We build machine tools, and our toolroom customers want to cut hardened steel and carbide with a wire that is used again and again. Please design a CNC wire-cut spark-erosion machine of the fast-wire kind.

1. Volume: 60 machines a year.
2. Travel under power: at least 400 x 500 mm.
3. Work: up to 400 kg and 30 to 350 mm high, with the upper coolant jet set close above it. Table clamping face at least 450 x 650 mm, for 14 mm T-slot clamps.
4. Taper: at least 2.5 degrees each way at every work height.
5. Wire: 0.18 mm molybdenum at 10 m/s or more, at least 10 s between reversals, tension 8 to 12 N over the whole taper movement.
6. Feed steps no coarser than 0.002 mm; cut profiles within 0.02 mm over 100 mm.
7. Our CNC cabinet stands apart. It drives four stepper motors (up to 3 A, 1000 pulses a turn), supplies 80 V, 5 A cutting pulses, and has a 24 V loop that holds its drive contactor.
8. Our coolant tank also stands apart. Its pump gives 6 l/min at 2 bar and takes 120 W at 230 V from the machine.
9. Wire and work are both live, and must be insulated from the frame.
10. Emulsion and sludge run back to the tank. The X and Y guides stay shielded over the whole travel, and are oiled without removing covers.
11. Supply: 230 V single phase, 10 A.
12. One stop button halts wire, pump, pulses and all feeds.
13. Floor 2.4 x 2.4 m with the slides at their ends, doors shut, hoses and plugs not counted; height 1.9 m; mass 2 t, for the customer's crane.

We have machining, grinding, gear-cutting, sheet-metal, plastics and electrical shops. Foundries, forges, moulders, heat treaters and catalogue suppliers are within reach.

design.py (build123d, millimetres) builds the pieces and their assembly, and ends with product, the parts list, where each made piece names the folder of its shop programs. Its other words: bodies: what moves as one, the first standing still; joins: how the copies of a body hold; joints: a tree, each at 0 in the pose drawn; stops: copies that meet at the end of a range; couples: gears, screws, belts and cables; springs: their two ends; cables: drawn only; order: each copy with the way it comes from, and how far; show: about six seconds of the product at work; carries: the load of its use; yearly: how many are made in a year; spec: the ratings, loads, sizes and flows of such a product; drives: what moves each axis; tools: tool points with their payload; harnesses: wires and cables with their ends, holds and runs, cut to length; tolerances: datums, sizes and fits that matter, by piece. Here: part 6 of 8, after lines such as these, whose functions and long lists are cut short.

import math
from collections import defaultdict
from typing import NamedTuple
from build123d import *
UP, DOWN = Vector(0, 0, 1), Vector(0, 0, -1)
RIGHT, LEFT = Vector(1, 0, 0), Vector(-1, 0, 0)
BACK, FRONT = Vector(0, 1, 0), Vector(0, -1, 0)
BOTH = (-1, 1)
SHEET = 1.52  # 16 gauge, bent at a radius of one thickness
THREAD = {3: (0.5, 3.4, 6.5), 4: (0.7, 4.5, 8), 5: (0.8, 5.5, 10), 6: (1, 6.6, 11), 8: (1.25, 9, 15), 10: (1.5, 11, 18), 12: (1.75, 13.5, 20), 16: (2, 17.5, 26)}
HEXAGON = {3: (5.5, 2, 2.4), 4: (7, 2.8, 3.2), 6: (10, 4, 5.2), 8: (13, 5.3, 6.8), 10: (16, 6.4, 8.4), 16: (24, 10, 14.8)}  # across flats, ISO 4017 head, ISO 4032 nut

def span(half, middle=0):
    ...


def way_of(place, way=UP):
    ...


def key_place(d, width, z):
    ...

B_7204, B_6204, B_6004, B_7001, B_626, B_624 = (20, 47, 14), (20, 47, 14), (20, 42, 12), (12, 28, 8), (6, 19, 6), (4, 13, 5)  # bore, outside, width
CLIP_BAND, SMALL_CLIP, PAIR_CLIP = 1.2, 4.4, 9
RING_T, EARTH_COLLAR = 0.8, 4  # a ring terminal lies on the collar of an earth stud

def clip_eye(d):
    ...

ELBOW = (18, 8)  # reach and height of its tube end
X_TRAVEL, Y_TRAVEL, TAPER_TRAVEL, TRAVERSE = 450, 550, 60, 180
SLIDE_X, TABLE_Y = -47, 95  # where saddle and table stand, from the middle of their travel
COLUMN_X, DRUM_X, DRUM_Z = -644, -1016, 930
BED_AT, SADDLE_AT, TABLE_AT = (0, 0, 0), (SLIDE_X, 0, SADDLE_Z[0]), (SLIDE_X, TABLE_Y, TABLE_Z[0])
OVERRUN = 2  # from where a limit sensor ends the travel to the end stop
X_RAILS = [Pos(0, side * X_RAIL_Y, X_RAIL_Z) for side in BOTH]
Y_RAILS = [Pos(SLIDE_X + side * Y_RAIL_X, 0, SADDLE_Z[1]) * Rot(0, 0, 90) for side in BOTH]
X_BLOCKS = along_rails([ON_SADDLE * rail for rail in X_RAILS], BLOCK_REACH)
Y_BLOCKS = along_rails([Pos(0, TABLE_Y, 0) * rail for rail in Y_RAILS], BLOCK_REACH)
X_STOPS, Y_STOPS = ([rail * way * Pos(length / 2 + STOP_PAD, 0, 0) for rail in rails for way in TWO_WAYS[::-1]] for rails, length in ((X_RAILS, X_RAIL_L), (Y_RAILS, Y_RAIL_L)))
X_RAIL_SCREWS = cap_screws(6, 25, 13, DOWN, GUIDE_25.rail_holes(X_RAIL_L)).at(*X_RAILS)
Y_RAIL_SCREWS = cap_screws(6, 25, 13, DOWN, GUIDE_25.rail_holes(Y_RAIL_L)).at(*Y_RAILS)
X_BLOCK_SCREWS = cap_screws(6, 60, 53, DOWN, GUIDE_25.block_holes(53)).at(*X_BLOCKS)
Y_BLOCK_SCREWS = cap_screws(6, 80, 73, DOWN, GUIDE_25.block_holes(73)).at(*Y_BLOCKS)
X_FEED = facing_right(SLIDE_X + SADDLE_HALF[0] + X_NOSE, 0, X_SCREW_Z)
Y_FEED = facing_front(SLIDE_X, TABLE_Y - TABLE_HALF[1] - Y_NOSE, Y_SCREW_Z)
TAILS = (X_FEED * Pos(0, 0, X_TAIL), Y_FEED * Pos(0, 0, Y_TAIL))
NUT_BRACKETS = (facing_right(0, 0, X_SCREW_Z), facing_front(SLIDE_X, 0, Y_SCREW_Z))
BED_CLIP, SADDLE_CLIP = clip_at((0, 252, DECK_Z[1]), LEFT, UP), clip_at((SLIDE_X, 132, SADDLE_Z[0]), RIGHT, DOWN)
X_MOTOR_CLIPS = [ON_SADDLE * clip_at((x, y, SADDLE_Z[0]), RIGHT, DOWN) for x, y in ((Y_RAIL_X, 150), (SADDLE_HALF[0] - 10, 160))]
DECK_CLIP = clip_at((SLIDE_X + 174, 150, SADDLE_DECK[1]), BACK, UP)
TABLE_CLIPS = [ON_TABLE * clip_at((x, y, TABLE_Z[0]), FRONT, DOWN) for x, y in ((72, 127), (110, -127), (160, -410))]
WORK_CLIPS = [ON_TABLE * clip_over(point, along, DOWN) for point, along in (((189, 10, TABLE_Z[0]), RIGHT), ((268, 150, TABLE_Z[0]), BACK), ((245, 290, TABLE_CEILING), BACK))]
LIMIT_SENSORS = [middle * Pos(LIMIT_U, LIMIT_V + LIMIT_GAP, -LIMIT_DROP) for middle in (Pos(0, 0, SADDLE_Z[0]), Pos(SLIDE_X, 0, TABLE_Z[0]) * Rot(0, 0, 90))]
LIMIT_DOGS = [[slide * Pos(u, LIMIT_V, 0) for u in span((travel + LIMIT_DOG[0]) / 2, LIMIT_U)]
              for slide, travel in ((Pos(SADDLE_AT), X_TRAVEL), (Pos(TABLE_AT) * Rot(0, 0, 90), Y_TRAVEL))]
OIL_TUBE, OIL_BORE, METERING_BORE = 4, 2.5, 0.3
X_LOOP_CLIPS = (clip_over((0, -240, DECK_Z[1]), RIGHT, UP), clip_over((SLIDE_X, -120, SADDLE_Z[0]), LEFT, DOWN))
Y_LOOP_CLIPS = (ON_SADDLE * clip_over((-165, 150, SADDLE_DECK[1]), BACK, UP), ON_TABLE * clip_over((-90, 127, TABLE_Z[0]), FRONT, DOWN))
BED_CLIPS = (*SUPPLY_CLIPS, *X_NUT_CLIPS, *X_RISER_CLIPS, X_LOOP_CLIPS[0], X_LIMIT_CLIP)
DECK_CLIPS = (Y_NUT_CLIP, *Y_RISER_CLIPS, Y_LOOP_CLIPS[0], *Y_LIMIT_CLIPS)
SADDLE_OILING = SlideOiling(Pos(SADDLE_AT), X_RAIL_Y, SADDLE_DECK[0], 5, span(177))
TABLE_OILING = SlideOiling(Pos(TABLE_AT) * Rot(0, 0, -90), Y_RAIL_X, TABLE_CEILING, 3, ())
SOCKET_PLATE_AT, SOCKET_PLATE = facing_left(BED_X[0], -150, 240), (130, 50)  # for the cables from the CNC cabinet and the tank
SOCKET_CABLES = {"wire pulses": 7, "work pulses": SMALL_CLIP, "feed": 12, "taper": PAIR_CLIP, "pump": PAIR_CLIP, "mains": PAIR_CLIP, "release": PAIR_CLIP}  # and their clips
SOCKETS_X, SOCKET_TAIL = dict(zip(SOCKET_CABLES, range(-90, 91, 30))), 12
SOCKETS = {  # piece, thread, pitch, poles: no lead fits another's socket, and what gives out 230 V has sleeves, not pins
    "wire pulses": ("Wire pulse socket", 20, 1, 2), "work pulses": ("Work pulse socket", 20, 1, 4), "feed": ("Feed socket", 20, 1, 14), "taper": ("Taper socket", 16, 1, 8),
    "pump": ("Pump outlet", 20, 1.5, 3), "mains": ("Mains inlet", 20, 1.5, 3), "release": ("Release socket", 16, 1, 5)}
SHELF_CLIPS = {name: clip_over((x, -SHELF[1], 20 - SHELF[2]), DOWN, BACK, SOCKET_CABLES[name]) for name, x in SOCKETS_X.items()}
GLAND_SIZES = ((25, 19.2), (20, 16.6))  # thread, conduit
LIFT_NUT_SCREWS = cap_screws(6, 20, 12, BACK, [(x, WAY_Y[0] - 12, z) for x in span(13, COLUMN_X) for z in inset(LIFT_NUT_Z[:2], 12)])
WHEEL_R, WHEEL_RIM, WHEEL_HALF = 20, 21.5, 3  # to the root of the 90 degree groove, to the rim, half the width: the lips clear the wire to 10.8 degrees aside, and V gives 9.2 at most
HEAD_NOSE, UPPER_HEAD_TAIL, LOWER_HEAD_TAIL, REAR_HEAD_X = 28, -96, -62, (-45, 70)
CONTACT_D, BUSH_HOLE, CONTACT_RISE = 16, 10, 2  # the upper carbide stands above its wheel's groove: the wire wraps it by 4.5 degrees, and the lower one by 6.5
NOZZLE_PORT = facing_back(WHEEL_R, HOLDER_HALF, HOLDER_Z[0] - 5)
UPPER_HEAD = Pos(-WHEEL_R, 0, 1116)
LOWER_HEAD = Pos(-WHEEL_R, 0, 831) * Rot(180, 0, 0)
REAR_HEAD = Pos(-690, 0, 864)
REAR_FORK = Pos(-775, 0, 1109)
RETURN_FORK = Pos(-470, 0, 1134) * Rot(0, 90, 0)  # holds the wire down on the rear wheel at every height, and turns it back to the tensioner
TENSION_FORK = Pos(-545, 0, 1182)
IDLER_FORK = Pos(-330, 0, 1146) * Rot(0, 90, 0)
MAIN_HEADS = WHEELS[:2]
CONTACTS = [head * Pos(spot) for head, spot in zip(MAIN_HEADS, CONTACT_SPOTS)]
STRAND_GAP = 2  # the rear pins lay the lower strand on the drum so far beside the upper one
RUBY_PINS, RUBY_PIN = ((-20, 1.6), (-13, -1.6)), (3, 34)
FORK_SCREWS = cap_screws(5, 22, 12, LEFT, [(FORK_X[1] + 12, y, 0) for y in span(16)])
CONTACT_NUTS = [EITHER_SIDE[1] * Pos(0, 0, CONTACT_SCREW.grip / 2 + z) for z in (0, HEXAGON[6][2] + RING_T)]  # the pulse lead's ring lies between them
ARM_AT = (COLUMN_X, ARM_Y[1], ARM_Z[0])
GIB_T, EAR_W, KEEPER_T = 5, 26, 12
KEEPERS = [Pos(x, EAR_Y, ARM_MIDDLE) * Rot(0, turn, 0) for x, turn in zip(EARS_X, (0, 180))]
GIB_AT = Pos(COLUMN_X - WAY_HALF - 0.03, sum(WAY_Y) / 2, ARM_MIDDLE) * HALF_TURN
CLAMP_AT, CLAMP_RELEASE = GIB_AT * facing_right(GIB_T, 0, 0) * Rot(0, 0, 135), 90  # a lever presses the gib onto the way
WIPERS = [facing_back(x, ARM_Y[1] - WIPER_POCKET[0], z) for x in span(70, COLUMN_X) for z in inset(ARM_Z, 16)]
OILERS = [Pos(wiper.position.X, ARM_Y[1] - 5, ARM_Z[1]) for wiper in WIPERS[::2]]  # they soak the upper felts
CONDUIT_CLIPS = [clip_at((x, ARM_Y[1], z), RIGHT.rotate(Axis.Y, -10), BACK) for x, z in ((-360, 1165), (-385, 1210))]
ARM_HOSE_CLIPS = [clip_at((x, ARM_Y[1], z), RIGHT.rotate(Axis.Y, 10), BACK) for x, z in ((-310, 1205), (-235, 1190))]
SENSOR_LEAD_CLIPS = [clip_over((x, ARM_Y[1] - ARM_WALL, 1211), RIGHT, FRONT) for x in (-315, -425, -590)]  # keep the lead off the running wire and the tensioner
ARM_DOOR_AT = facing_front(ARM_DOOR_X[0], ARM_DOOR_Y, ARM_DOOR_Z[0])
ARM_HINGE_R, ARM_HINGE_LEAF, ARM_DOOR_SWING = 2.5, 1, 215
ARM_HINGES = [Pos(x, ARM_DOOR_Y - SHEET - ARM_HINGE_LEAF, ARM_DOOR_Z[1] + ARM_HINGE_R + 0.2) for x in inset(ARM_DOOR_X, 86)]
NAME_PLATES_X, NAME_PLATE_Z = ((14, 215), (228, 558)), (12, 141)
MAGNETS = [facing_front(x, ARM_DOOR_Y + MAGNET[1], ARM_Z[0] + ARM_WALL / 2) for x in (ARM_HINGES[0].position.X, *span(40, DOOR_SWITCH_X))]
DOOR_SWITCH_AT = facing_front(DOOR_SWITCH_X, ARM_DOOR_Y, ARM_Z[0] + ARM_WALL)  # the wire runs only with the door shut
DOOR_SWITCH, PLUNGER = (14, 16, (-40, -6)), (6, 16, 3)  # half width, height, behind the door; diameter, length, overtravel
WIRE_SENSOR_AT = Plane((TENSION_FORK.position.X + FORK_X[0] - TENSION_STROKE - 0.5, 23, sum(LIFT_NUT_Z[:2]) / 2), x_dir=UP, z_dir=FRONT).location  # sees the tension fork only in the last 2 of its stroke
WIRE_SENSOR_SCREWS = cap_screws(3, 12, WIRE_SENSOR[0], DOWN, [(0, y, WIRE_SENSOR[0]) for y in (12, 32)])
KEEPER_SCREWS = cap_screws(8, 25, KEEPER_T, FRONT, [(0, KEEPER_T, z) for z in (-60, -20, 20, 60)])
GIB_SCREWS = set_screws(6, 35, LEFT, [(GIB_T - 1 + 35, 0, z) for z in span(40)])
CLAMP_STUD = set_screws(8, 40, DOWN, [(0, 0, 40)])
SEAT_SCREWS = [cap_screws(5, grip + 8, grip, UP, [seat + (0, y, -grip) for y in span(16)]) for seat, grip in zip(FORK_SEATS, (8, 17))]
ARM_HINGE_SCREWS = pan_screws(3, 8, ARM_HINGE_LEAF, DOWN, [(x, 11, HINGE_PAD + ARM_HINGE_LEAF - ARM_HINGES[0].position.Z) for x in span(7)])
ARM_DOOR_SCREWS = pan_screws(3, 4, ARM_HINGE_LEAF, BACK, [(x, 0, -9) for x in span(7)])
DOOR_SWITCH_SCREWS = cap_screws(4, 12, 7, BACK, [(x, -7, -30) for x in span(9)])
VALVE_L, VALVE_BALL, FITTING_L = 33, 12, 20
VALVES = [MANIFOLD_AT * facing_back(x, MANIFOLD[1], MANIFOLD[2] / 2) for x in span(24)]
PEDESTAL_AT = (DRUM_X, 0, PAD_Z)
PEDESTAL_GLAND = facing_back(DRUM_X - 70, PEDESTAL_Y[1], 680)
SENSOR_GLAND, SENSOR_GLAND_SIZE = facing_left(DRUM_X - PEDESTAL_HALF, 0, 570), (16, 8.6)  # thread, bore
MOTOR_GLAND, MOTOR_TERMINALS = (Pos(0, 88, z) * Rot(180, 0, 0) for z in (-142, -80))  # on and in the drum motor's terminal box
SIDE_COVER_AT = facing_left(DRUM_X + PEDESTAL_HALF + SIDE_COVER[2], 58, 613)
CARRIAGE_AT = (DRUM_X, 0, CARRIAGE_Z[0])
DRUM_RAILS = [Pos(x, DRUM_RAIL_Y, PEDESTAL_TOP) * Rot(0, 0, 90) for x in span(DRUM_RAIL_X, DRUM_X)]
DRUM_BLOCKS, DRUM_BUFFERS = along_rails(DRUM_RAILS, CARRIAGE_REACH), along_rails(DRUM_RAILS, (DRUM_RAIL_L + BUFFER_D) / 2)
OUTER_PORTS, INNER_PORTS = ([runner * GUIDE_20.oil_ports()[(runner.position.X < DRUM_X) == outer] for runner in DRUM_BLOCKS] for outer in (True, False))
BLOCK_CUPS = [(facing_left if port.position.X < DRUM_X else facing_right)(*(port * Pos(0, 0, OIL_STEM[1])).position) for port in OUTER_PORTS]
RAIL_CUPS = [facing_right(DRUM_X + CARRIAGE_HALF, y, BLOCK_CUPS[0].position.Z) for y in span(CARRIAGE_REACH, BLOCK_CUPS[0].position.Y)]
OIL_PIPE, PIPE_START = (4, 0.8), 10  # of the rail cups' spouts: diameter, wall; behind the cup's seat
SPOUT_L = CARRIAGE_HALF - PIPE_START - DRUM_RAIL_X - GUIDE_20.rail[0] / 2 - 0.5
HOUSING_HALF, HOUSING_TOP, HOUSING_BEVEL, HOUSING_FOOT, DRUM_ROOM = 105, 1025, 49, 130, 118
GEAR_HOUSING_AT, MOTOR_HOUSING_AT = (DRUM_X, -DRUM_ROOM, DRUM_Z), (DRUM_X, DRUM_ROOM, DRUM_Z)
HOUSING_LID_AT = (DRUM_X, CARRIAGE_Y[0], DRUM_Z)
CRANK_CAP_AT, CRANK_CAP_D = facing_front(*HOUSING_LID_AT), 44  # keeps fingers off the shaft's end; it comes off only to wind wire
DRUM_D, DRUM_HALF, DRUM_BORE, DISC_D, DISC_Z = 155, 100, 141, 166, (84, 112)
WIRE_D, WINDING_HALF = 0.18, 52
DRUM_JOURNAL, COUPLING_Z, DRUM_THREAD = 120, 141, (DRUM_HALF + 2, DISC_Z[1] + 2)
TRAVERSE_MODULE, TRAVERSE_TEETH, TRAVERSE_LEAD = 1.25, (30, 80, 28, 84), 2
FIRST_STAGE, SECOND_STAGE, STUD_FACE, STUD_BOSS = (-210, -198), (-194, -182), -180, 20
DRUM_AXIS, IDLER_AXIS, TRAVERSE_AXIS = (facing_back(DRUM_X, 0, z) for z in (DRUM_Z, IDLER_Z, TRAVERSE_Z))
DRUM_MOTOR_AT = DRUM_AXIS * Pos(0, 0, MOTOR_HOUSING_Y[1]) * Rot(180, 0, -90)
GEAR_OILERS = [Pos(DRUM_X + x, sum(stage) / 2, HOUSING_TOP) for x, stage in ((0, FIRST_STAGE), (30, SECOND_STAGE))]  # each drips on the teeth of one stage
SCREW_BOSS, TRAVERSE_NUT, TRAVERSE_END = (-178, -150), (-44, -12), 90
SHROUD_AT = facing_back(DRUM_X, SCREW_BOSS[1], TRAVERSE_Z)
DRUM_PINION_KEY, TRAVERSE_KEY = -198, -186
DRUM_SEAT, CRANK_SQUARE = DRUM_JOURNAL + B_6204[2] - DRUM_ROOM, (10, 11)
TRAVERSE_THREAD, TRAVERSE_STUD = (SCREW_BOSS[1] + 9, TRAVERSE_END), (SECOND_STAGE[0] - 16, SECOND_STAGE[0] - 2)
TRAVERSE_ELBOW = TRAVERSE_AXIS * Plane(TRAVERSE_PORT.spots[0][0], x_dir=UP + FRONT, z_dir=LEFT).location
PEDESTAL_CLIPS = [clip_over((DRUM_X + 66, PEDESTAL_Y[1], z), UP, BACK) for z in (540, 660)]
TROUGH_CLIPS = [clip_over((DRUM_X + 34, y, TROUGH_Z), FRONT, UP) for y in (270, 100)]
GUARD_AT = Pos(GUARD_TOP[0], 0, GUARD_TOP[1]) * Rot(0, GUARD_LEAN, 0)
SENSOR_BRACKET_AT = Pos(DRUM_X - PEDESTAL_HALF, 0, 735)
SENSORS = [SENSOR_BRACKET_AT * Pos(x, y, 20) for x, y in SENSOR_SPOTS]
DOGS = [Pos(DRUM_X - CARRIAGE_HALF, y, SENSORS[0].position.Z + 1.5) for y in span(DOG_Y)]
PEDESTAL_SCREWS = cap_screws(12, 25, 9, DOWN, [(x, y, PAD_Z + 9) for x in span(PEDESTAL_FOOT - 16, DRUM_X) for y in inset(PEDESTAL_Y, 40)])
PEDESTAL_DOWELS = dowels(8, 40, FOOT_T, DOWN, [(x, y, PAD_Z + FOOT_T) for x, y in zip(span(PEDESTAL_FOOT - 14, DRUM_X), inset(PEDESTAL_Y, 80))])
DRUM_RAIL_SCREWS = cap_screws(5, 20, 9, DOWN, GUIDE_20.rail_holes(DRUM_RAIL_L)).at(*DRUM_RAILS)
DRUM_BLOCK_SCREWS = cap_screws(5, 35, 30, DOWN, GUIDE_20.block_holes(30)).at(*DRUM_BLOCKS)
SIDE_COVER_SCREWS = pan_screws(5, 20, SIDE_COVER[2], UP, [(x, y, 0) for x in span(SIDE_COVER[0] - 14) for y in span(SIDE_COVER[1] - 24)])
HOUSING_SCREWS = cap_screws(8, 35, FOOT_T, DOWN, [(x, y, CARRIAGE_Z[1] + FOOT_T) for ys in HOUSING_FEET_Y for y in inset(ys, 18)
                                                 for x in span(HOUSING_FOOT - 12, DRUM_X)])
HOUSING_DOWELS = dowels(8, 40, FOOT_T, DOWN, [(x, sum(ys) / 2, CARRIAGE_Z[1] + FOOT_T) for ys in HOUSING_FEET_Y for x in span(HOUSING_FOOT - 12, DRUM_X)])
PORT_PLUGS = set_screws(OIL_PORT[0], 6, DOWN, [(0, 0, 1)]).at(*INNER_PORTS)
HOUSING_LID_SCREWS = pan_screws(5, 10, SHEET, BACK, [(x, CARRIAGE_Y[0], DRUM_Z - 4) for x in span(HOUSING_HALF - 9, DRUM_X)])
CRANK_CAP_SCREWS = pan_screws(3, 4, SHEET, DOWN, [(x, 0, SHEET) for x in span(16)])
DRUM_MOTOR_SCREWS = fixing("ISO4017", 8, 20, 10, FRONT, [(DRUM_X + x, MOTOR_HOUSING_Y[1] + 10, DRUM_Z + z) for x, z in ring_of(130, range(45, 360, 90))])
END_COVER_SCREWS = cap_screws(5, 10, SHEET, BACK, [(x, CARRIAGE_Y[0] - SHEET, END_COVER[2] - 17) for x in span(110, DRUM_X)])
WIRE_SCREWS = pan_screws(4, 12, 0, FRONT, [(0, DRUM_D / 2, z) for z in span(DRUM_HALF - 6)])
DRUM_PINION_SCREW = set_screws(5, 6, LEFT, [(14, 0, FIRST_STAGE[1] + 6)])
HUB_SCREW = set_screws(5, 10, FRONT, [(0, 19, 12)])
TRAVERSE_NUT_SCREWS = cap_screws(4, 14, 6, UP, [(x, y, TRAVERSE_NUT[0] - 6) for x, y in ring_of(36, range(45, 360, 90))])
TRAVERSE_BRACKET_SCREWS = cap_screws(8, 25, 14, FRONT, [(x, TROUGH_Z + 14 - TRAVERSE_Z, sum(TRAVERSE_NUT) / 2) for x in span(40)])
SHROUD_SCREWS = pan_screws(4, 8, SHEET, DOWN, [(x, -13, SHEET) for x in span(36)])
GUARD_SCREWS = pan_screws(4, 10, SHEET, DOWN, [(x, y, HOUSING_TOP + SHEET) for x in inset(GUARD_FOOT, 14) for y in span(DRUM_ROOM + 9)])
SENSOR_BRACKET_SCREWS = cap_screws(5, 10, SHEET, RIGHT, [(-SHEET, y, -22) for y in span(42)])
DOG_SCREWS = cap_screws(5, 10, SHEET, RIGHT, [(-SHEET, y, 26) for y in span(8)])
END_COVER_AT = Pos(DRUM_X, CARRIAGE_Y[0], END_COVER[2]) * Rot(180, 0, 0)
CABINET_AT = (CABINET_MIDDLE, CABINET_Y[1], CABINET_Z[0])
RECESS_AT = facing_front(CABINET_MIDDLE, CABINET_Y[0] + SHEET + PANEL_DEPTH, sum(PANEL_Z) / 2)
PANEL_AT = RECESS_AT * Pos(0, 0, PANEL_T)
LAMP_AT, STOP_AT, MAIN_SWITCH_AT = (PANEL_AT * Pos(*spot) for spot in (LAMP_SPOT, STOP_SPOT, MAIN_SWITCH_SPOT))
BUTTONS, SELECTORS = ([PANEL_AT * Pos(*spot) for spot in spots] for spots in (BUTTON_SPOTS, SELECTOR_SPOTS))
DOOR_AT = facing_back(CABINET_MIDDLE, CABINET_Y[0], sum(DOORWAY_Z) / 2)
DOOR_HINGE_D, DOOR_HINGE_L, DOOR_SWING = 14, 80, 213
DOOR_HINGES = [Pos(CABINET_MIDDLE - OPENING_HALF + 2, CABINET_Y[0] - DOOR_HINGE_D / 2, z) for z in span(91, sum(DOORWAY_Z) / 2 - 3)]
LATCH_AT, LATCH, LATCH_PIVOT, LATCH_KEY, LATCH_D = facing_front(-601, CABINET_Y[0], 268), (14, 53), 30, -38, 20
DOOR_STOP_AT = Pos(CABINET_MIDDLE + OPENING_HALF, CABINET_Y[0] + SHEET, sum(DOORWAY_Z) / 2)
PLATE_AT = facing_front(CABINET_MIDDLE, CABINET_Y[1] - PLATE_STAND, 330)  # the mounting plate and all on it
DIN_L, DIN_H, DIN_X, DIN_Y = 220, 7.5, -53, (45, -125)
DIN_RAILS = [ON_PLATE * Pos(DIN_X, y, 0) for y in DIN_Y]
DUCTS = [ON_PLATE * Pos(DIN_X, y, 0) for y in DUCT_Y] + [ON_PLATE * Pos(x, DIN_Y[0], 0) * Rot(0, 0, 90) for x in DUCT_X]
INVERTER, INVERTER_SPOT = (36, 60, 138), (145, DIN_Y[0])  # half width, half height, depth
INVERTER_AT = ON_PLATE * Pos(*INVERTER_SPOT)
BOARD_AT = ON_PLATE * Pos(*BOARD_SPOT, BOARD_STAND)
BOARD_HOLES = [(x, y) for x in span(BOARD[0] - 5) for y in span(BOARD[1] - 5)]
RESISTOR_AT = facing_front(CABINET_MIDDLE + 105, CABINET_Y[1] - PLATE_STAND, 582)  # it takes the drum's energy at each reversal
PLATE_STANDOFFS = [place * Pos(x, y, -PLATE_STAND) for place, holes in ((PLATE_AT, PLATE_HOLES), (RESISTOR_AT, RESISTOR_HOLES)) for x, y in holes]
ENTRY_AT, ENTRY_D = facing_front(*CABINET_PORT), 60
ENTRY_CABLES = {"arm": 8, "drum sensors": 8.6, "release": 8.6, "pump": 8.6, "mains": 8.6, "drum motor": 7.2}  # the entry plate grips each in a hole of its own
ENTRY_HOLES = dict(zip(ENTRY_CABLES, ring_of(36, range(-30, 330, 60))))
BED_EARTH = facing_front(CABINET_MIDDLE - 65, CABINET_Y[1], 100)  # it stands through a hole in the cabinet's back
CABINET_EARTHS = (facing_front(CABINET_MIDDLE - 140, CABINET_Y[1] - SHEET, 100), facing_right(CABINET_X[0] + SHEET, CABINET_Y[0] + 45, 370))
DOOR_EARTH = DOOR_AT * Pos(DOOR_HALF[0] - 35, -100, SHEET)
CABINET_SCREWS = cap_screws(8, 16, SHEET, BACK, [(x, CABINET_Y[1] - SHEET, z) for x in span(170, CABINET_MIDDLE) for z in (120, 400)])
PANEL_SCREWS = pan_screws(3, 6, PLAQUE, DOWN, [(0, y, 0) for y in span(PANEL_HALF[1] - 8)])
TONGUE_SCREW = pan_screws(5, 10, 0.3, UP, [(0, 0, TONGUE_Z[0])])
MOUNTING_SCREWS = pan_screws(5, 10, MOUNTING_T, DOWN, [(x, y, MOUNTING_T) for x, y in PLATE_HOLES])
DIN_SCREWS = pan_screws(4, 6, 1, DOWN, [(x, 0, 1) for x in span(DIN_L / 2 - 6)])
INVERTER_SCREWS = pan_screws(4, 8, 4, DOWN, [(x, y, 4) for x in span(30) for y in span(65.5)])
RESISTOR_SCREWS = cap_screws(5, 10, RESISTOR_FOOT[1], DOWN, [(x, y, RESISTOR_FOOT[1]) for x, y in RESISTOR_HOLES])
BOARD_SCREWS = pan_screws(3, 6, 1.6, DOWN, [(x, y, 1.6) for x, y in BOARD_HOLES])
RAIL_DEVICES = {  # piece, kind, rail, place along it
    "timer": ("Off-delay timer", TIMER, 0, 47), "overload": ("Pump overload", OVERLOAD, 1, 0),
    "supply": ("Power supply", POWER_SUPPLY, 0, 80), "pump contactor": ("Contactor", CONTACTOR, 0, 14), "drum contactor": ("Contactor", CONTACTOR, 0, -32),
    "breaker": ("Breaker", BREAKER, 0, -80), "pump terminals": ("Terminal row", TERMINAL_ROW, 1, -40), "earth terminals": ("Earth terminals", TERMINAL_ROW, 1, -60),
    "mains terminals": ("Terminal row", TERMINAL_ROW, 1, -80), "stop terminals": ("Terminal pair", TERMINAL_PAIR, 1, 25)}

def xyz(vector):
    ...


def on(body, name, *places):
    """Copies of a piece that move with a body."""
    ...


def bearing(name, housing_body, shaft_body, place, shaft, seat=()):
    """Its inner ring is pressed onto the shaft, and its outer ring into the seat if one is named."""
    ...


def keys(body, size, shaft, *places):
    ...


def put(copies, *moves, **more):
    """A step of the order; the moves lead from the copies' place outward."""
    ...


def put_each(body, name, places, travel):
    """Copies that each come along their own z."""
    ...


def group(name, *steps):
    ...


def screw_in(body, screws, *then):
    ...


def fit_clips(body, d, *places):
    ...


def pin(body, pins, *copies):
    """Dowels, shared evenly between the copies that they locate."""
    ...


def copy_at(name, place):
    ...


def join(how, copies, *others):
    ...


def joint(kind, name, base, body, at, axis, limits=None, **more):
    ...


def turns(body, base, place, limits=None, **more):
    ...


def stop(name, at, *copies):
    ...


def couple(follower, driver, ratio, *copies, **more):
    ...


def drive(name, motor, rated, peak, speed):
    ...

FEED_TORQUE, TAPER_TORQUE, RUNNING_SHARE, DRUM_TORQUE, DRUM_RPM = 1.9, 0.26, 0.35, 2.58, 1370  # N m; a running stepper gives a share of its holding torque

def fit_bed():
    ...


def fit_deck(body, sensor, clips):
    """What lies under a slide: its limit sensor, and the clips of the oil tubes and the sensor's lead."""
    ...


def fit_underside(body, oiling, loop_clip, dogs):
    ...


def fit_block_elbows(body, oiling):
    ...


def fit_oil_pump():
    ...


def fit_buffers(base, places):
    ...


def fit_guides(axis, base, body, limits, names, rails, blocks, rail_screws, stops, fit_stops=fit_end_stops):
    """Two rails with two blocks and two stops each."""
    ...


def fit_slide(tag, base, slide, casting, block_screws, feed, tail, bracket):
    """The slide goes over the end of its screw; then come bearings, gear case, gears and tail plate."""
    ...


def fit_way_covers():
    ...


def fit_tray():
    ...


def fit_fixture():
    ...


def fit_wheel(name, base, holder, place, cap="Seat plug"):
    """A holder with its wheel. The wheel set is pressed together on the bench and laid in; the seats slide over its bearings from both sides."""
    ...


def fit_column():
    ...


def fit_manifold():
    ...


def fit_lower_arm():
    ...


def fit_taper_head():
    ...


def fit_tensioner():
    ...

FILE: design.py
def fit_upper_arm():
    arm = on("arm", "Upper arm", Pos(ARM_AT))
    rear, *upright = (group(f"{name} fork", fit_wheel(f"{name} wheel", "arm", "Wheel fork", place))
                      for name, place in (("upper rear", REAR_FORK), ("return", RETURN_FORK), ("idler", IDLER_FORK)))
    joint("slide", "door switch", "arm", "door switch", (DOOR_SWITCH_AT * Pos(0, DOOR_SWITCH[1] / 2, 0)).position, BACK, (0, PLUNGER[2]))
    unit = group("upper arm", put(arm), put(rear, LEFT * 20), screw_in("arm", FORK_SCREWS.at(REAR_FORK)),
                 *[put(fork, FRONT * 70) + screw_in("arm", screws) for fork, screws in zip(upright, SEAT_SCREWS)], fit_clips("arm", SMALL_CLIP, *SENSOR_LEAD_CLIPS), fit_tensioner(),
                 *[fit_clips("arm", d, clip) for (_, d), clip in zip(GLAND_SIZES, CONDUIT_CLIPS)], fit_clips("arm", PAIR_CLIP, *ARM_HOSE_CLIPS),
                 put(join("press", on("arm", "Way wiper", *WIPERS), *arm), BACK * 30), put(join("press", on("arm", "Ball oiler", *OILERS), *arm), UP * 15),
                 put_each("arm", "Wire sensor", [WIRE_SENSOR_AT], 80), screw_in("arm", WIRE_SENSOR_SCREWS.at(WIRE_SENSOR_AT), FRONT * 60),
                 put(on("arm", "Door switch case", DOOR_SWITCH_AT) + on("door switch", "Door switch plunger", DOOR_SWITCH_AT), FRONT * 50),
                 screw_in("arm", DOOR_SWITCH_SCREWS.at(DOOR_SWITCH_AT)),
                 put(join("glue", on("arm", "Door magnet", *MAGNETS), *arm), FRONT * 10))
    steps = put(unit, FRONT * 100) + screw_in("arm", LIFT_NUT_SCREWS) + put(on("arm", "Gib", GIB_AT), UP * 160) + screw_in("arm", GIB_SCREWS.at(GIB_AT))
    steps += put(on("arm", "Nut M6", *GIB_SCREWS.at(GIB_AT).places(GIB_SCREWS.length - EAR_W - 2, -1)), LEFT * 15)
    for keeper in KEEPERS:
        steps += put(on("arm", "Keeper", keeper), way_of(keeper, LEFT) * 50)
    return steps + screw_in("arm", KEEPER_SCREWS.at(*KEEPERS)) + fit_arm_clamp()


def fit_arm_clamp():
    """A quarter turn frees the arm; turned on, the lever screws out of the ear."""
    lever, pitch = on("arm clamp", "Clamp lever", CLAMP_AT), THREAD[CLAMP_STUD.d][0]
    joint("screw", "arm clamp", "arm", "arm clamp", CLAMP_AT.position, way_of(CLAMP_AT), (0, 360 * math.ceil((EAR_W + 1) / pitch)), pitch=pitch, comes_out=True)
    stop("arm clamp", 0, *lever, "Gib-1")
    return put(lever, way_of(CLAMP_AT) * CLAMP_STUD.length)


def fit_arm_door():
    door = on("arm door", "Arm door", ARM_DOOR_AT)
    plates = [copy for name, xs in zip(("Small name plate", "Large name plate"), NAME_PLATES_X) for copy in on("arm door", name, ARM_DOOR_AT * Pos(xs[0], NAME_PLATE_Z[0], SHEET))]
    joint("hinge", "arm door", "arm", "arm door", ARM_HINGES[0].position, LEFT, (0, ARM_DOOR_SWING))
    unit = group("arm door", put(door), put(on("arm", "Arm hinge leaf", *ARM_HINGES) + on("arm door", "Arm hinge flap", *ARM_HINGES), FRONT * 30),
                 screw_in("arm door", ARM_DOOR_SCREWS.at(*ARM_HINGES)), put(join("glue", plates, *door), FRONT * 10))
    return put(unit, FRONT * 30) + screw_in("arm", ARM_HINGE_SCREWS.at(*ARM_HINGES))


# ---------------------------------------------------------------- order: drum unit

def fit_carriage():
    axis, along = TRAVERSE_AXIS, BACK * 60
    nut, screw = on("bed", "Traverse nut", axis), on("traverse screw", "Traverse screw", axis)
    bracket = group("traverse bracket", put(on("bed", "Traverse bracket", axis)), put(nut, -along), screw_in("bed", TRAVERSE_NUT_SCREWS.at(axis)))
    carriage = group("carriage", put(on("carriage", "Carriage", Pos(CARRIAGE_AT))), put(bearing("7001", "carriage", "traverse screw", axis * Pos(0, 0, SCREW_BOSS[0]), *screw), -along),
                     put(on("traverse screw", "Bearing spacer", axis), along), put(bearing("7001", "carriage", "traverse screw", axis * Pos(0, 0, SCREW_BOSS[1] - B_7001[2]), *screw), along),
                     put(join("glue", on("carriage", "Oil spout", *[cup * Pos(0, 0, -PIPE_START - SPOUT_L) for cup in RAIL_CUPS]), "Carriage-1"), LEFT * 12),
                     put(on("carriage", "Gear shroud", SHROUD_AT), DOWN * 40), screw_in("carriage", SHROUD_SCREWS.at(SHROUD_AT)),
                     put(on("carriage", "Oil cup", *RAIL_CUPS), RIGHT * 10))
    sensor_nuts = [[Pos(sensor.position.X, sensor.position.Y, SENSOR_BRACKET_AT.position.Z + z) for sensor in SENSORS] for z in (0, -SHEET - 4)]
    sensors = group("sensors", put(on("bed", "Sensor bracket", SENSOR_BRACKET_AT)), put(on("bed", "Sensor", *SENSORS), UP * 50),
                    put(on("bed", "Sensor nut", *sensor_nuts[0]), UP * 30), put(on("bed", "Sensor nut", *sensor_nuts[1]), DOWN * 50))
    turns("traverse screw", "carriage", axis * Pos(0, 0, SCREW_BOSS[0]))
    couple("traverse", "traverse screw", TRAVERSE_LEAD / 360, *nut, *screw)
    return (put(on("bed", "Pedestal", Pos(PEDESTAL_AT)), UP * 50) + screw_in("bed", PEDESTAL_SCREWS) + pin("bed", PEDESTAL_DOWELS, "Pedestal-1")
            + put_each("bed", "Gland M20", [PEDESTAL_GLAND], 20) + put_each("bed", "Gland M16", [SENSOR_GLAND], 20)
            + fit_clips("bed", SMALL_CLIP, *PEDESTAL_CLIPS) + fit_clips("bed", SMALL_CLIP, *TROUGH_CLIPS)
            + put(on("bed", "Cover spacer", *SIDE_COVER_SCREWS.at(SIDE_COVER_AT).places(SHEET)), RIGHT * 20)
            + put(on("bed", "Pedestal cover", SIDE_COVER_AT), RIGHT * 20) + screw_in("bed", SIDE_COVER_SCREWS.at(SIDE_COVER_AT))
            + fit_guides("traverse", "bed", "carriage", span(TRAVERSE / 2), ("Drum rail", "Block 20"), DRUM_RAILS, DRUM_BLOCKS, DRUM_RAIL_SCREWS, DRUM_BUFFERS, fit_buffers)
            + put(bracket, UP * 80) + screw_in("bed", TRAVERSE_BRACKET_SCREWS.at(axis)) + put_each("bed", "Oil elbow", [TRAVERSE_ELBOW], 10)
            + screw_in("carriage", PORT_PLUGS) + put(carriage, UP * 70) + screw_in("carriage", DRUM_BLOCK_SCREWS)
            + put_each("carriage", "Oil stem", OUTER_PORTS, 45) + put_each("carriage", "Oil cup", BLOCK_CUPS, 10) + put(screw, BACK * 560)
            + put(keys("traverse screw", "4x12", *screw, axis * key_place(12, 4, TRAVERSE_KEY)), UP * 50) + put(on("traverse screw", "Traverse gear", axis), -along)
            + put(on("traverse screw", "Washer M10", axis * Pos(0, 0, SECOND_STAGE[0] - 2)), -along)
            + put(on("traverse screw", "Nylon-insert nut M10", axis * Pos(0, 0, TRAVERSE_STUD[1]) * Rot(180, 0, 0)), -along)
            + put(sensors, LEFT * 40) + screw_in("bed", SENSOR_BRACKET_SCREWS.at(SENSOR_BRACKET_AT)) + put(on("carriage", "Reversing dog", *DOGS), LEFT * 20)
            + screw_in("carriage", DOG_SCREWS.at(*DOGS)))

def fit_drum():
    def at(z):
        return DRUM_AXIS * Pos(0, 0, z)

    def hub(place):
        return put_each("drum", "Coupling hub", [place], 35) + screw_in("drum", HUB_SCREW.at(place))

    tube, pinion, idler = on("drum", "Drum tube", DRUM_AXIS), on("drum", "Drum pinion", DRUM_AXIS), on("idler", "Idler pinion", IDLER_AXIS)
    idler_gear = join("press", on("idler", "Idler gear", IDLER_AXIS), *idler)
    motor = on("carriage", "Drum motor case", DRUM_MOTOR_AT) + on("drum", "Drum motor shaft", DRUM_MOTOR_AT * Rot(0, 0, 90))
    shaft, housing = on("drum", "Drum shaft", DRUM_AXIS), on("carriage", "Motor housing", Pos(MOTOR_HOUSING_AT))
    bell = group("motor housing", put(housing), put(join("snap", on("carriage", "Seat circlip", at(DRUM_ROOM + DRUM_SEAT + 0.05)), *housing), FRONT * 25))
    drum = group("drum", put(shaft), put(keys("drum", "8x18", *shaft, *[DRUM_AXIS * key_place(25, 8, z) for z in span(DRUM_HALF - 11)]), UP * 20),
                 put(join("press", on("drum", "Drum disc", DRUM_AXIS * Rot(0, 180, 0)), *tube), BACK * 290), put(tube, BACK * 280),
                 put(join("press", on("drum", "Drum disc", DRUM_AXIS), *tube), BACK * 90),
                 put(on("drum", "Lock nut M25", at(DRUM_HALF)), BACK * 70), screw_in("drum", WIRE_SCREWS.at(DRUM_AXIS)),
                 put(bearing("6204", "carriage", "drum", at(DRUM_JOURNAL), *shaft), BACK * 50), put(bearing("6204", "carriage", "drum", at(-DRUM_JOURNAL - B_6204[2]), *shaft), FRONT * 110),
                 put(keys("drum", "5x16", *shaft, DRUM_AXIS * key_place(16, 5, DRUM_PINION_KEY), DRUM_AXIS * key_place(14, 5, COUPLING_Z + 13)), UP * 90), hub(at(COUPLING_Z)),
                 put(on("carriage", "Gear housing", Pos(GEAR_HOUSING_AT)), FRONT * 110), put(bell, BACK * 60))
    gears = group("idler", put(idler), put(idler_gear, FRONT * 20), put(join("press", on("idler", "Idler bush", IDLER_AXIS * Pos(0, 0, FIRST_STAGE[0] + 1)), *idler), FRONT * 35))
    flange_bolts = [step for seat, way in DRUM_MOTOR_SCREWS.spots
                    for step in screw_in("carriage", DRUM_MOTOR_SCREWS._replace(spots=[(seat, way)]), RIGHT * math.copysign(120, seat.X - DRUM_X))]
    first, second = (TRAVERSE_TEETH[k] / TRAVERSE_TEETH[k + 1] for k in (0, 2))
    turns("drum", "carriage", DRUM_AXIS, span(round(360 * TRAVERSE / 2 / (TRAVERSE_LEAD * first * second))))
    turns("idler", "carriage", IDLER_AXIS * Pos(0, 0, SECOND_STAGE[0]))
    couple("idler", "drum", -first, *idler_gear, *pinion)
    couple("traverse screw", "idler", -second, "Traverse gear-1", *idler)
    drive("drum", motor, DRUM_TORQUE, 2 * DRUM_TORQUE, 6 * DRUM_RPM)
    return (put(drum, UP * 40) + screw_in("carriage", HOUSING_SCREWS) + pin("carriage", HOUSING_DOWELS, "Gear housing-1", "Motor housing-1")
            + put(on("drum", "Coupling spider", at(COUPLING_Z)), BACK * 60)
            + put(group("drum motor", put(motor), hub(at(COUPLING_Z + 66) * Rot(180, 0, 0))), BACK * 90) + flange_bolts
            + put_each("carriage", "Gland M20", [DRUM_MOTOR_AT * MOTOR_GLAND], 20)
            + put(gears, FRONT * 50) + put(on("carriage", "Idler stud", IDLER_AXIS * Pos(0, 0, STUD_FACE) * Rot(180, 0, 0)), FRONT * 65)
            + put(group("drum pinion", put(pinion), screw_in("drum", DRUM_PINION_SCREW.at(DRUM_AXIS))), FRONT * 45)
            + put(join("press", on("carriage", "Ball oiler", *GEAR_OILERS), "Gear housing-1"), UP * 15)
            + put(on("carriage", "Housing lid", Pos(HOUSING_LID_AT)), FRONT * 20) + screw_in("carriage", HOUSING_LID_SCREWS)
            + put(on("carriage", "Carriage cover", END_COVER_AT), FRONT * 20) + screw_in("carriage", END_COVER_SCREWS, FRONT * 60, DOWN * 80)
            + put(join("linked", on("drum", "Wire winding", at(-WINDING_HALF)), *tube), in_place="wound")
            + put_each("carriage", "Crank cap", [CRANK_CAP_AT], 20) + screw_in("carriage", CRANK_CAP_SCREWS.at(CRANK_CAP_AT))
            + put(on("carriage", "Drum guard", Pos(GUARD_AT.position)), LEFT * 220) + screw_in("carriage", GUARD_SCREWS))


# ---------------------------------------------------------------- order: side cabinet

def fit_control(name, head, body, place, contacts="Contact block"):
    return put(on("bed", name, place) + on(body, head, place), FRONT * 50) + put(on("bed", contacts, place), BACK * 30, DOWN * (place.position.Z - 400), FRONT * 130)


def fit_controls():
    steps = put_each("bed", "Control panel", [PANEL_AT], 20) + screw_in("bed", PANEL_SCREWS.at(PANEL_AT)) + fit_control("Lamp barrel", "Lamp lens", "bed", LAMP_AT, "Lamp block")
    for body, name, head, place, stroke in (("emergency stop", "Stop barrel", "Stop head", STOP_AT, 5), ("drum button", "Button barrel", "Button cap", BUTTONS[0], 4),
                                            ("pump button", "Button barrel", "Button cap", BUTTONS[1], 4)):
        steps += fit_control(name, head, body, place, "Stop block" if place == STOP_AT else "Contact block")
        joint("slide", body, "bed", body, place.position, BACK, (0, stroke))
    for body, place in zip(("drum selector", "pump selector", "wire guard selector"), SELECTORS):
        steps += fit_control("Selector barrel", "Selector grip", body, place)
        turns(body, "bed", place, (-90, 0))
    turns("main switch", "bed", MAIN_SWITCH_AT, (-90, 0))
    switch = fit_control("Main switch plate", "Main switch knob", "main switch", MAIN_SWITCH_AT, "Main switch block")
    switch[0]["put"] += on("bed", "Main switch legend", MAIN_SWITCH_AT)
    switch[1]["put"] += on("main switch", "Main switch cam", MAIN_SWITCH_AT)
    return steps + switch


def device_place(name):
    _, _, rail, x = RAIL_DEVICES[name]
    return DIN_RAILS[rail] * Pos(x, 0, DIN_H)


def fit_mounting_plate():
    """The ducts' lids go on when all is wired."""
    rails, ducts = on("bed", "DIN rail", *DIN_RAILS), on("bed", "Duct", *DUCTS)
    steps = put(on("bed", "Mounting plate", PLATE_AT)) + put(rails + ducts, FRONT * 20) + screw_in("bed", DIN_SCREWS.at(*DIN_RAILS, *DUCTS), FRONT * 40)
    for name, (piece, _, rail, _) in RAIL_DEVICES.items():
        steps += put(join("snap", on("bed", piece, device_place(name)), rails[rail]), FRONT * 50)
    plate = group("mounting plate", steps, put_each("bed", "Inverter", [INVERTER_AT], 20), screw_in("bed", INVERTER_SCREWS.at(INVERTER_AT)),
                  put(on("bed", "Board standoff", *[BOARD_AT * Pos(x, y) for x, y in BOARD_HOLES]), FRONT * 20), put_each("bed", "Relay board", [BOARD_AT], 20),
                  screw_in("bed", BOARD_SCREWS.at(BOARD_AT)))
    lids = [lid for duct, place in zip(ducts, DUCTS) for lid in join("snap", on("bed", "Duct lid", place), duct)]
    return put(plate, FRONT * 20, DOWN * 55, FRONT * 200) + screw_in("bed", MOUNTING_SCREWS.at(PLATE_AT)) + put(lids, FRONT * 90, DOWN * 50, FRONT * 110)


def fit_earth_studs(body, name, places, *sheets):
    """Each with its nut; a stud is welded to its sheet, if it has one."""
    studs = put_each(body, name, places, 30)
    for place, sheet in zip(places, sheets):
        join("weld", [copy_at(name, place)], sheet)
    return studs + put_each(body, "Earth nut", [place * Pos(0, 0, EARTH_COLLAR + RING_T) for place in places], 30)


def fit_cabinet():
    front, back, door = on("bed", "Cabinet front", Pos(CABINET_AT)), on("bed", "Cabinet back", Pos(CABINET_AT)), on("door", "Cabinet door", DOOR_AT)
    shell = group("cabinet", put(front), put(join("weld", on("bed", "Panel recess", RECESS_AT) + on("bed", "Door stop", DOOR_STOP_AT), *front), BACK * 200),
                  put(join("weld", on("bed", "Door hinge pin", *DOOR_HINGES), *front), FRONT * 20), put(join("weld", back, *front), BACK * 200),
                  put(join("press", on("bed", "Plate standoff", *PLATE_STANDOFFS), *back), BACK * 20), fit_earth_studs("bed", "Earth stud", CABINET_EARTHS, *back, *front),
                  put(join("snap", on("bed", "Cable entry", ENTRY_AT), *back), FRONT * 20, UP * 60, FRONT * 200))
    pivot = LATCH_AT * Pos(0, LATCH_PIVOT, 0)
    leaf = group("door", put(door), put(join("weld", on("door", "Door hinge socket", *DOOR_HINGES), *door), FRONT * 20),
                 put(on("door", "Latch body", LATCH_AT) + on("latch", "Latch handle", pivot), FRONT * 30), put(on("door", "Panel nut", pivot * Pos(0, 0, -SHEET - 3)), BACK * 20),
                 put(on("latch", "Latch tongue", pivot), BACK * 10), screw_in("latch", TONGUE_SCREW.at(pivot)), fit_earth_studs("door", "Earth stud", [DOOR_EARTH], *door))
    joint("hinge", "door", "bed", "door", DOOR_HINGES[0].position, DOWN, (0, DOOR_SWING), after={"latch": 90}, lifts_off=True)
    turns("latch", "door", pivot, (0, 90))
    return (put(shell, FRONT * 50) + screw_in("bed", CABINET_SCREWS) + fit_earth_studs("bed", "Earth bolt", [BED_EARTH])
            + put(on("bed", "Braking resistor", RESISTOR_AT), FRONT * 30, DOWN * 200, FRONT * 200) + screw_in("bed", RESISTOR_SCREWS.at(RESISTOR_AT), FRONT * 30, DOWN * 200, FRONT * 200)
            + fit_controls() + fit_mounting_plate()
            + put(leaf, UP * 40, turn={"at": xyz(DOOR_HINGES[0].position), "axis": xyz(DOWN), "angle": 120}))


SADDLE = group("saddle", put(on("saddle", "Saddle", Pos(SADDLE_AT))), fit_clips("saddle", 12, SADDLE_CLIP), fit_clips("saddle", 6, *X_MOTOR_CLIPS),
               fit_underside("saddle", SADDLE_OILING, X_LOOP_CLIPS[1], LIMIT_DOGS[0]))
TABLE = group("table", put(on("table", "Table", Pos(TABLE_AT))), fit_clips("table", PAIR_CLIP, TABLE_CLIPS[0]), fit_clips("table", 6, *TABLE_CLIPS[1:]),
              fit_clips("table", SMALL_CLIP, *WORK_CLIPS), fit_underside("table", TABLE_OILING, Y_LOOP_CLIPS[1], LIMIT_DOGS[1]))
STEPS = (fit_bed() + fit_oil_pump() + fit_deck("bed", LIMIT_SENSORS[0], BED_CLIPS) + fit_clips("bed", 12, BED_CLIP) + fit_column() + fit_manifold()
         + fit_guides("X axis", "bed", "saddle", span(X_TRAVEL / 2 + OVERRUN, -SLIDE_X), ("X rail", "X block"), X_RAILS, X_BLOCKS, X_RAIL_SCREWS, X_STOPS)
         + fit_block_elbows("saddle", SADDLE_OILING) + fit_slide("X", "bed", "saddle", SADDLE, X_BLOCK_SCREWS, X_FEED, TAILS[0], NUT_BRACKETS[0])
         + fit_deck("saddle", LIMIT_SENSORS[1], DECK_CLIPS) + fit_clips("saddle", PAIR_CLIP, DECK_CLIP)
         + fit_guides("Y axis", "saddle", "table", span(Y_TRAVEL / 2 + OVERRUN, -TABLE_Y), ("Y rail", "Y block"), Y_RAILS, Y_BLOCKS, Y_RAIL_SCREWS, Y_STOPS)
         + fit_block_elbows("table", TABLE_OILING) + fit_slide("Y", "saddle", "table", TABLE, Y_BLOCK_SCREWS, Y_FEED, TAILS[1], NUT_BRACKETS[1])
         + fit_way_covers() + fit_tray() + fit_lower_arm() + fit_fixture() + fit_upper_arm() + fit_taper_head() + fit_arm_door() + fit_carriage() + fit_drum() + fit_cabinet())


# ---------------------------------------------------------------- running wire, hoses and cables

WIRE_WAY = {"upper rear wheel": ("arm", REAR_FORK, 1), "return wheel": ("arm", RETURN_FORK, -1), "tension wheel": ("tensioner", TENSION_FORK, 1),
            "idler wheel": ("arm", IDLER_FORK, -1), "upper wheel": ("V slide", UPPER_HEAD, 1), "lower wheel": ("bed", LOWER_HEAD, 1), "lower rear wheel": ("bed", REAR_HEAD, -1)}


def winding(drum_turns):
    """The drum and the wheels that its wire turns."""
    return {"drum": 360 * drum_turns, **{name: side * 180 * drum_turns * DRUM_D / WHEEL_R for name, (_, _, side) in WIRE_WAY.items()}}


def running_wire():
    """From the drum over wheels and carbides and back; each circle is (body, middle, radius), the radius negative where the wire passes it the other way round."""
    drum = ("bed", DRUM_AXIS.position, DRUM_D / 2 + WIRE_D)
    wheels = [(body, wheel.position, side * (WHEEL_R + WIRE_D)) for body, wheel, side in WIRE_WAY.values()]
    upper, lower = ((body, contact.position, CONTACT_D / 2 + WIRE_D / 2) for body, contact in zip(("V slide", "bed"), CONTACTS))
    circles, points = [drum, *wheels[:4], upper, *wheels[4:6], lower, wheels[6], drum], []
    for ends in zip(circles, circles[1:]):
        (_, a, ra), (_, b, rb) = ends
        way = (b - a).normalized().rotate(Axis.Y, math.degrees(math.asin((ra - rb) / (b - a).length)))
        before = Vector(points[-1][2]) if points else way
        wrap = math.degrees(math.atan2(before.cross(way).Y, before.dot(way))) % math.copysign(360, ra) if points else 0
        count = math.ceil(abs(wrap) / 30)
        round_it = [(ends[0], before.rotate(Axis.Y, wrap * k / count)) for k in range(1, count)]
        points += [[body, xyz(middle + tangent.cross(BACK) * r), xyz(tangent)] for (body, middle, r), tangent in round_it + [(end, way) for end in ends]]
    start, last = (Vector(point[1]) + BACK * STRAND_GAP for point in points[-2:])
    at_pins = start + way * -(REAR_HEAD_X[0] + RUBY_PINS[1][0])
    points[-1:] = [["bed", xyz(point), xyz(way)] for point in (at_pins, last)]
    return {"d": WIRE_D, "finish": "grey steel", "through": points}


def end(copy, by, place, way=UP):
    return {"on": copy, "by": by, "at": xyz(place.position), "out": xyz(way_of(place, way))}


def hold(name, place, offset, way):
    return {"by": copy_at(name, place), "at": xyz((place * Pos(offset)).position), "along": xyz(way_of(place, way))}


def gland_hold(thread, place, way=UP):
    return hold(f"Gland M{thread}", place, UP * 14, way)


def clip_hold(d, place, way=RIGHT):
    return hold(f"P-clip {d:.0f}", place, clip_eye(d), way)


def staged(harness, stages):
    """Each stage names a step of the order, and the ends and holds that are plugged or closed at it."""
    for step, tags in stages.items():
        for tag in tags:
            (harness["ends"] | harness["holds"])[tag]["after"] = step
    return harness


def socket_end(name):
    piece, d, _, poles = SOCKETS[name]
    place = SOCKET_PLATE_AT * Pos(SOCKETS_X[name], 0, SHEET - SOCKET_TAIL)
    kind = {"mains": "7/8 power connector, male", "pump": "7/8 power connector, female"}.get(name, f"shell {d} with {poles} poles")
    return {**end(f"{piece}-1", "solder", place, DOWN), "pitch": min(4, (d - 4) / (poles - 1)), "keyed": kind}


def shelf_hold(name):
    return clip_hold(SOCKET_CABLES[name], SOCKET_PLATE_AT * SHELF_CLIPS[name])


def entry_hold(name):
    return hold("Cable entry", ENTRY_AT, ENTRY_HOLES[name], DOWN)


def board_end(plug):
    return {"board": "Relay board-1", "ref": plug, "fitted_in_place": True}


def lead_end(copy, place, way):
    return {**end(copy, "lead", place, way), "pitch": 1.2}


def ring_end(copy, face, out):
    """A ring terminal on a face whose z is the stud's axis."""
    return {"on": copy, "by": "ring M6", "at": xyz(face.position), "out": xyz(out), "row": xyz(way_of(face))}


def earth_end(name, place, out):
    return ring_end(copy_at(name, place), place * Pos(0, 0, EARTH_COLLAR), out)


def ferrule_end(copy, place, way, pitch):
    return {**end(copy, "ferrule", place, way), "row": xyz(RIGHT), "pitch": pitch}


def terminal_end(name, side, x=0, entry=None):
    """The upper (1) or lower (-1) terminals of a device on a rail."""
    piece, kind, _, _ = RAIL_DEVICES[name]
    return ferrule_end(copy_at(piece, device_place(name)), device_place(name) * Pos(x, side * kind.high / 2, entry or kind.entry), BACK * side, kind.pitch)


def inverter_end(side, x, z, pitch):
    return ferrule_end("Inverter-1", INVERTER_AT * Pos(x, side * INVERTER[1], z), BACK * side, pitch)


def control_end(piece, sizes, place):
    return ferrule_end(copy_at(piece, place), place * Pos(0, 0, -sizes[1]), DOWN, 10)


def cable(kind, d, source, target, amps, *cores):
    """Each core is (net, colour, pin at the source); at the target they lie in order."""
    return {"kind": kind, "d": d, "from": source, "to": target,
            "cores": [[net, str(pin), str(k), colour, 0 if net == "PE" else amps] for k, (net, colour, pin) in enumerate(cores, 1)]}


def head_ends(k, name):
    """The ends of a wire head's hose, and of its pulse lead."""
    port, nut = MAIN_HEADS[k] * NOZZLE_PORT, CONTACTS[k] * CONTACT_NUTS[0]
    return {f"{name} valve": end(f"Push fitting-{k + 1}", "fitting", VALVES[k] * Pos(0, 0, VALVE_L + FITTING_L)),
            f"{name} nozzle": end(copy_at("Push elbow", port), "fitting", port * Pos(ELBOW[0], 0, ELBOW[1]), RIGHT),
            f"{name} contact": ring_end(copy_at("Nut M6", nut), nut * Pos(0, 0, HEXAGON[6][2]), LEFT)}


def stepper_cables(tags, section, d, amps):
    phases = (("A+", "black"), ("A-", "green"), ("B+", "red"), ("B-", "blue"))
    return [cable(f"4x{section} flexible cable", d, "socket", tag, amps, *[(f"{tag} {phase}", colour, 4 * n + k) for k, (phase, colour) in enumerate(phases, 1)])
            for n, tag in enumerate(tags)]


def sensor_cable(source, target, nets, pin):
    """Supply, 0 V and signal, from that pin on."""
    return cable("3x0.14 screened flexible cable", 4, source, target, 0.04, *zip(nets, ("brown", "blue", "black"), range(pin, pin + 3)))


def mains_cable(name, nets, amps, in_bed, in_cabinet):
    return {"name": f"{name.capitalize()} cable", "ends": {"socket": socket_end(name), "terminals": terminal_end(f"{name} terminals", -1)},
            "holds": {"shelf": shelf_hold(name), "entry": entry_hold(name)}, "runs": [["socket", SHELF_RUN, "shelf", *in_bed, "entry", *in_cabinet, "terminals"]],
            "cables": [cable("3x1.5 flexible cable", ENTRY_CABLES[name], "socket", "terminals", amps, *zip(nets, ("brown", "blue", "green-yellow"), (1, 2, 3)))]}


def bar_end(bar, mouth):
    return end(f"Oil distributor {bar.ways}-1", "fitting", mouth)


def elbow_end(place):
    return end(copy_at("Oil elbow", place), "fitting", place * Pos(ELBOW[0], 0, ELBOW[1]), RIGHT)


def oil_line(name, after, source, way, target):
    """One tube; its way is made of free lengths, points and clips."""
    holds = {f"clip {k}": clip_hold(SMALL_CLIP, clip) for k, clip in enumerate((item for item in way if isinstance(item, Location)), 1)}
    clips = iter(holds)
    return {"name": name, "after": after, "ends": {"source": source, "target": target}, "holds": holds,
            "runs": [["source", *[next(clips) if isinstance(item, Location) else item for item in way], "target"]],
            "cables": [{"kind": "white nylon hose 4x2.5", "d": OIL_TUBE, "from": "source", "to": "target"}]}


def clipped(lengths, clips):
    """Free lengths with a clip between each two."""
    return [lengths[0], *[item for pair in zip(clips, lengths[1:]) for item in pair]]


def block_lines(tag, after, oiling, near, far):
    """These tubes go into the blocks' elbows before the slide is lowered."""
    def target(place):
        return {**elbow_end(place), "after": copy_at("Oil elbow", place)}

    bar = oiling.bar
    return [line for n, side in enumerate(BOTH, 1) for line in (
        oil_line(f"Oil to near {tag} block {n}", after, bar_end(bar, bar.end(-side)), [near], target(oiling.elbow(side, -1))),
        oil_line(f"Oil to far {tag} block {n}", after, bar_end(bar, bar.outlet(-side * (bar.ways // 2))), clipped(far, oiling.clips(side)), target(oiling.elbow(side, 1))))]


SADDLE_BAR, TABLE_BAR = SADDLE_OILING.bar, TABLE_OILING.bar
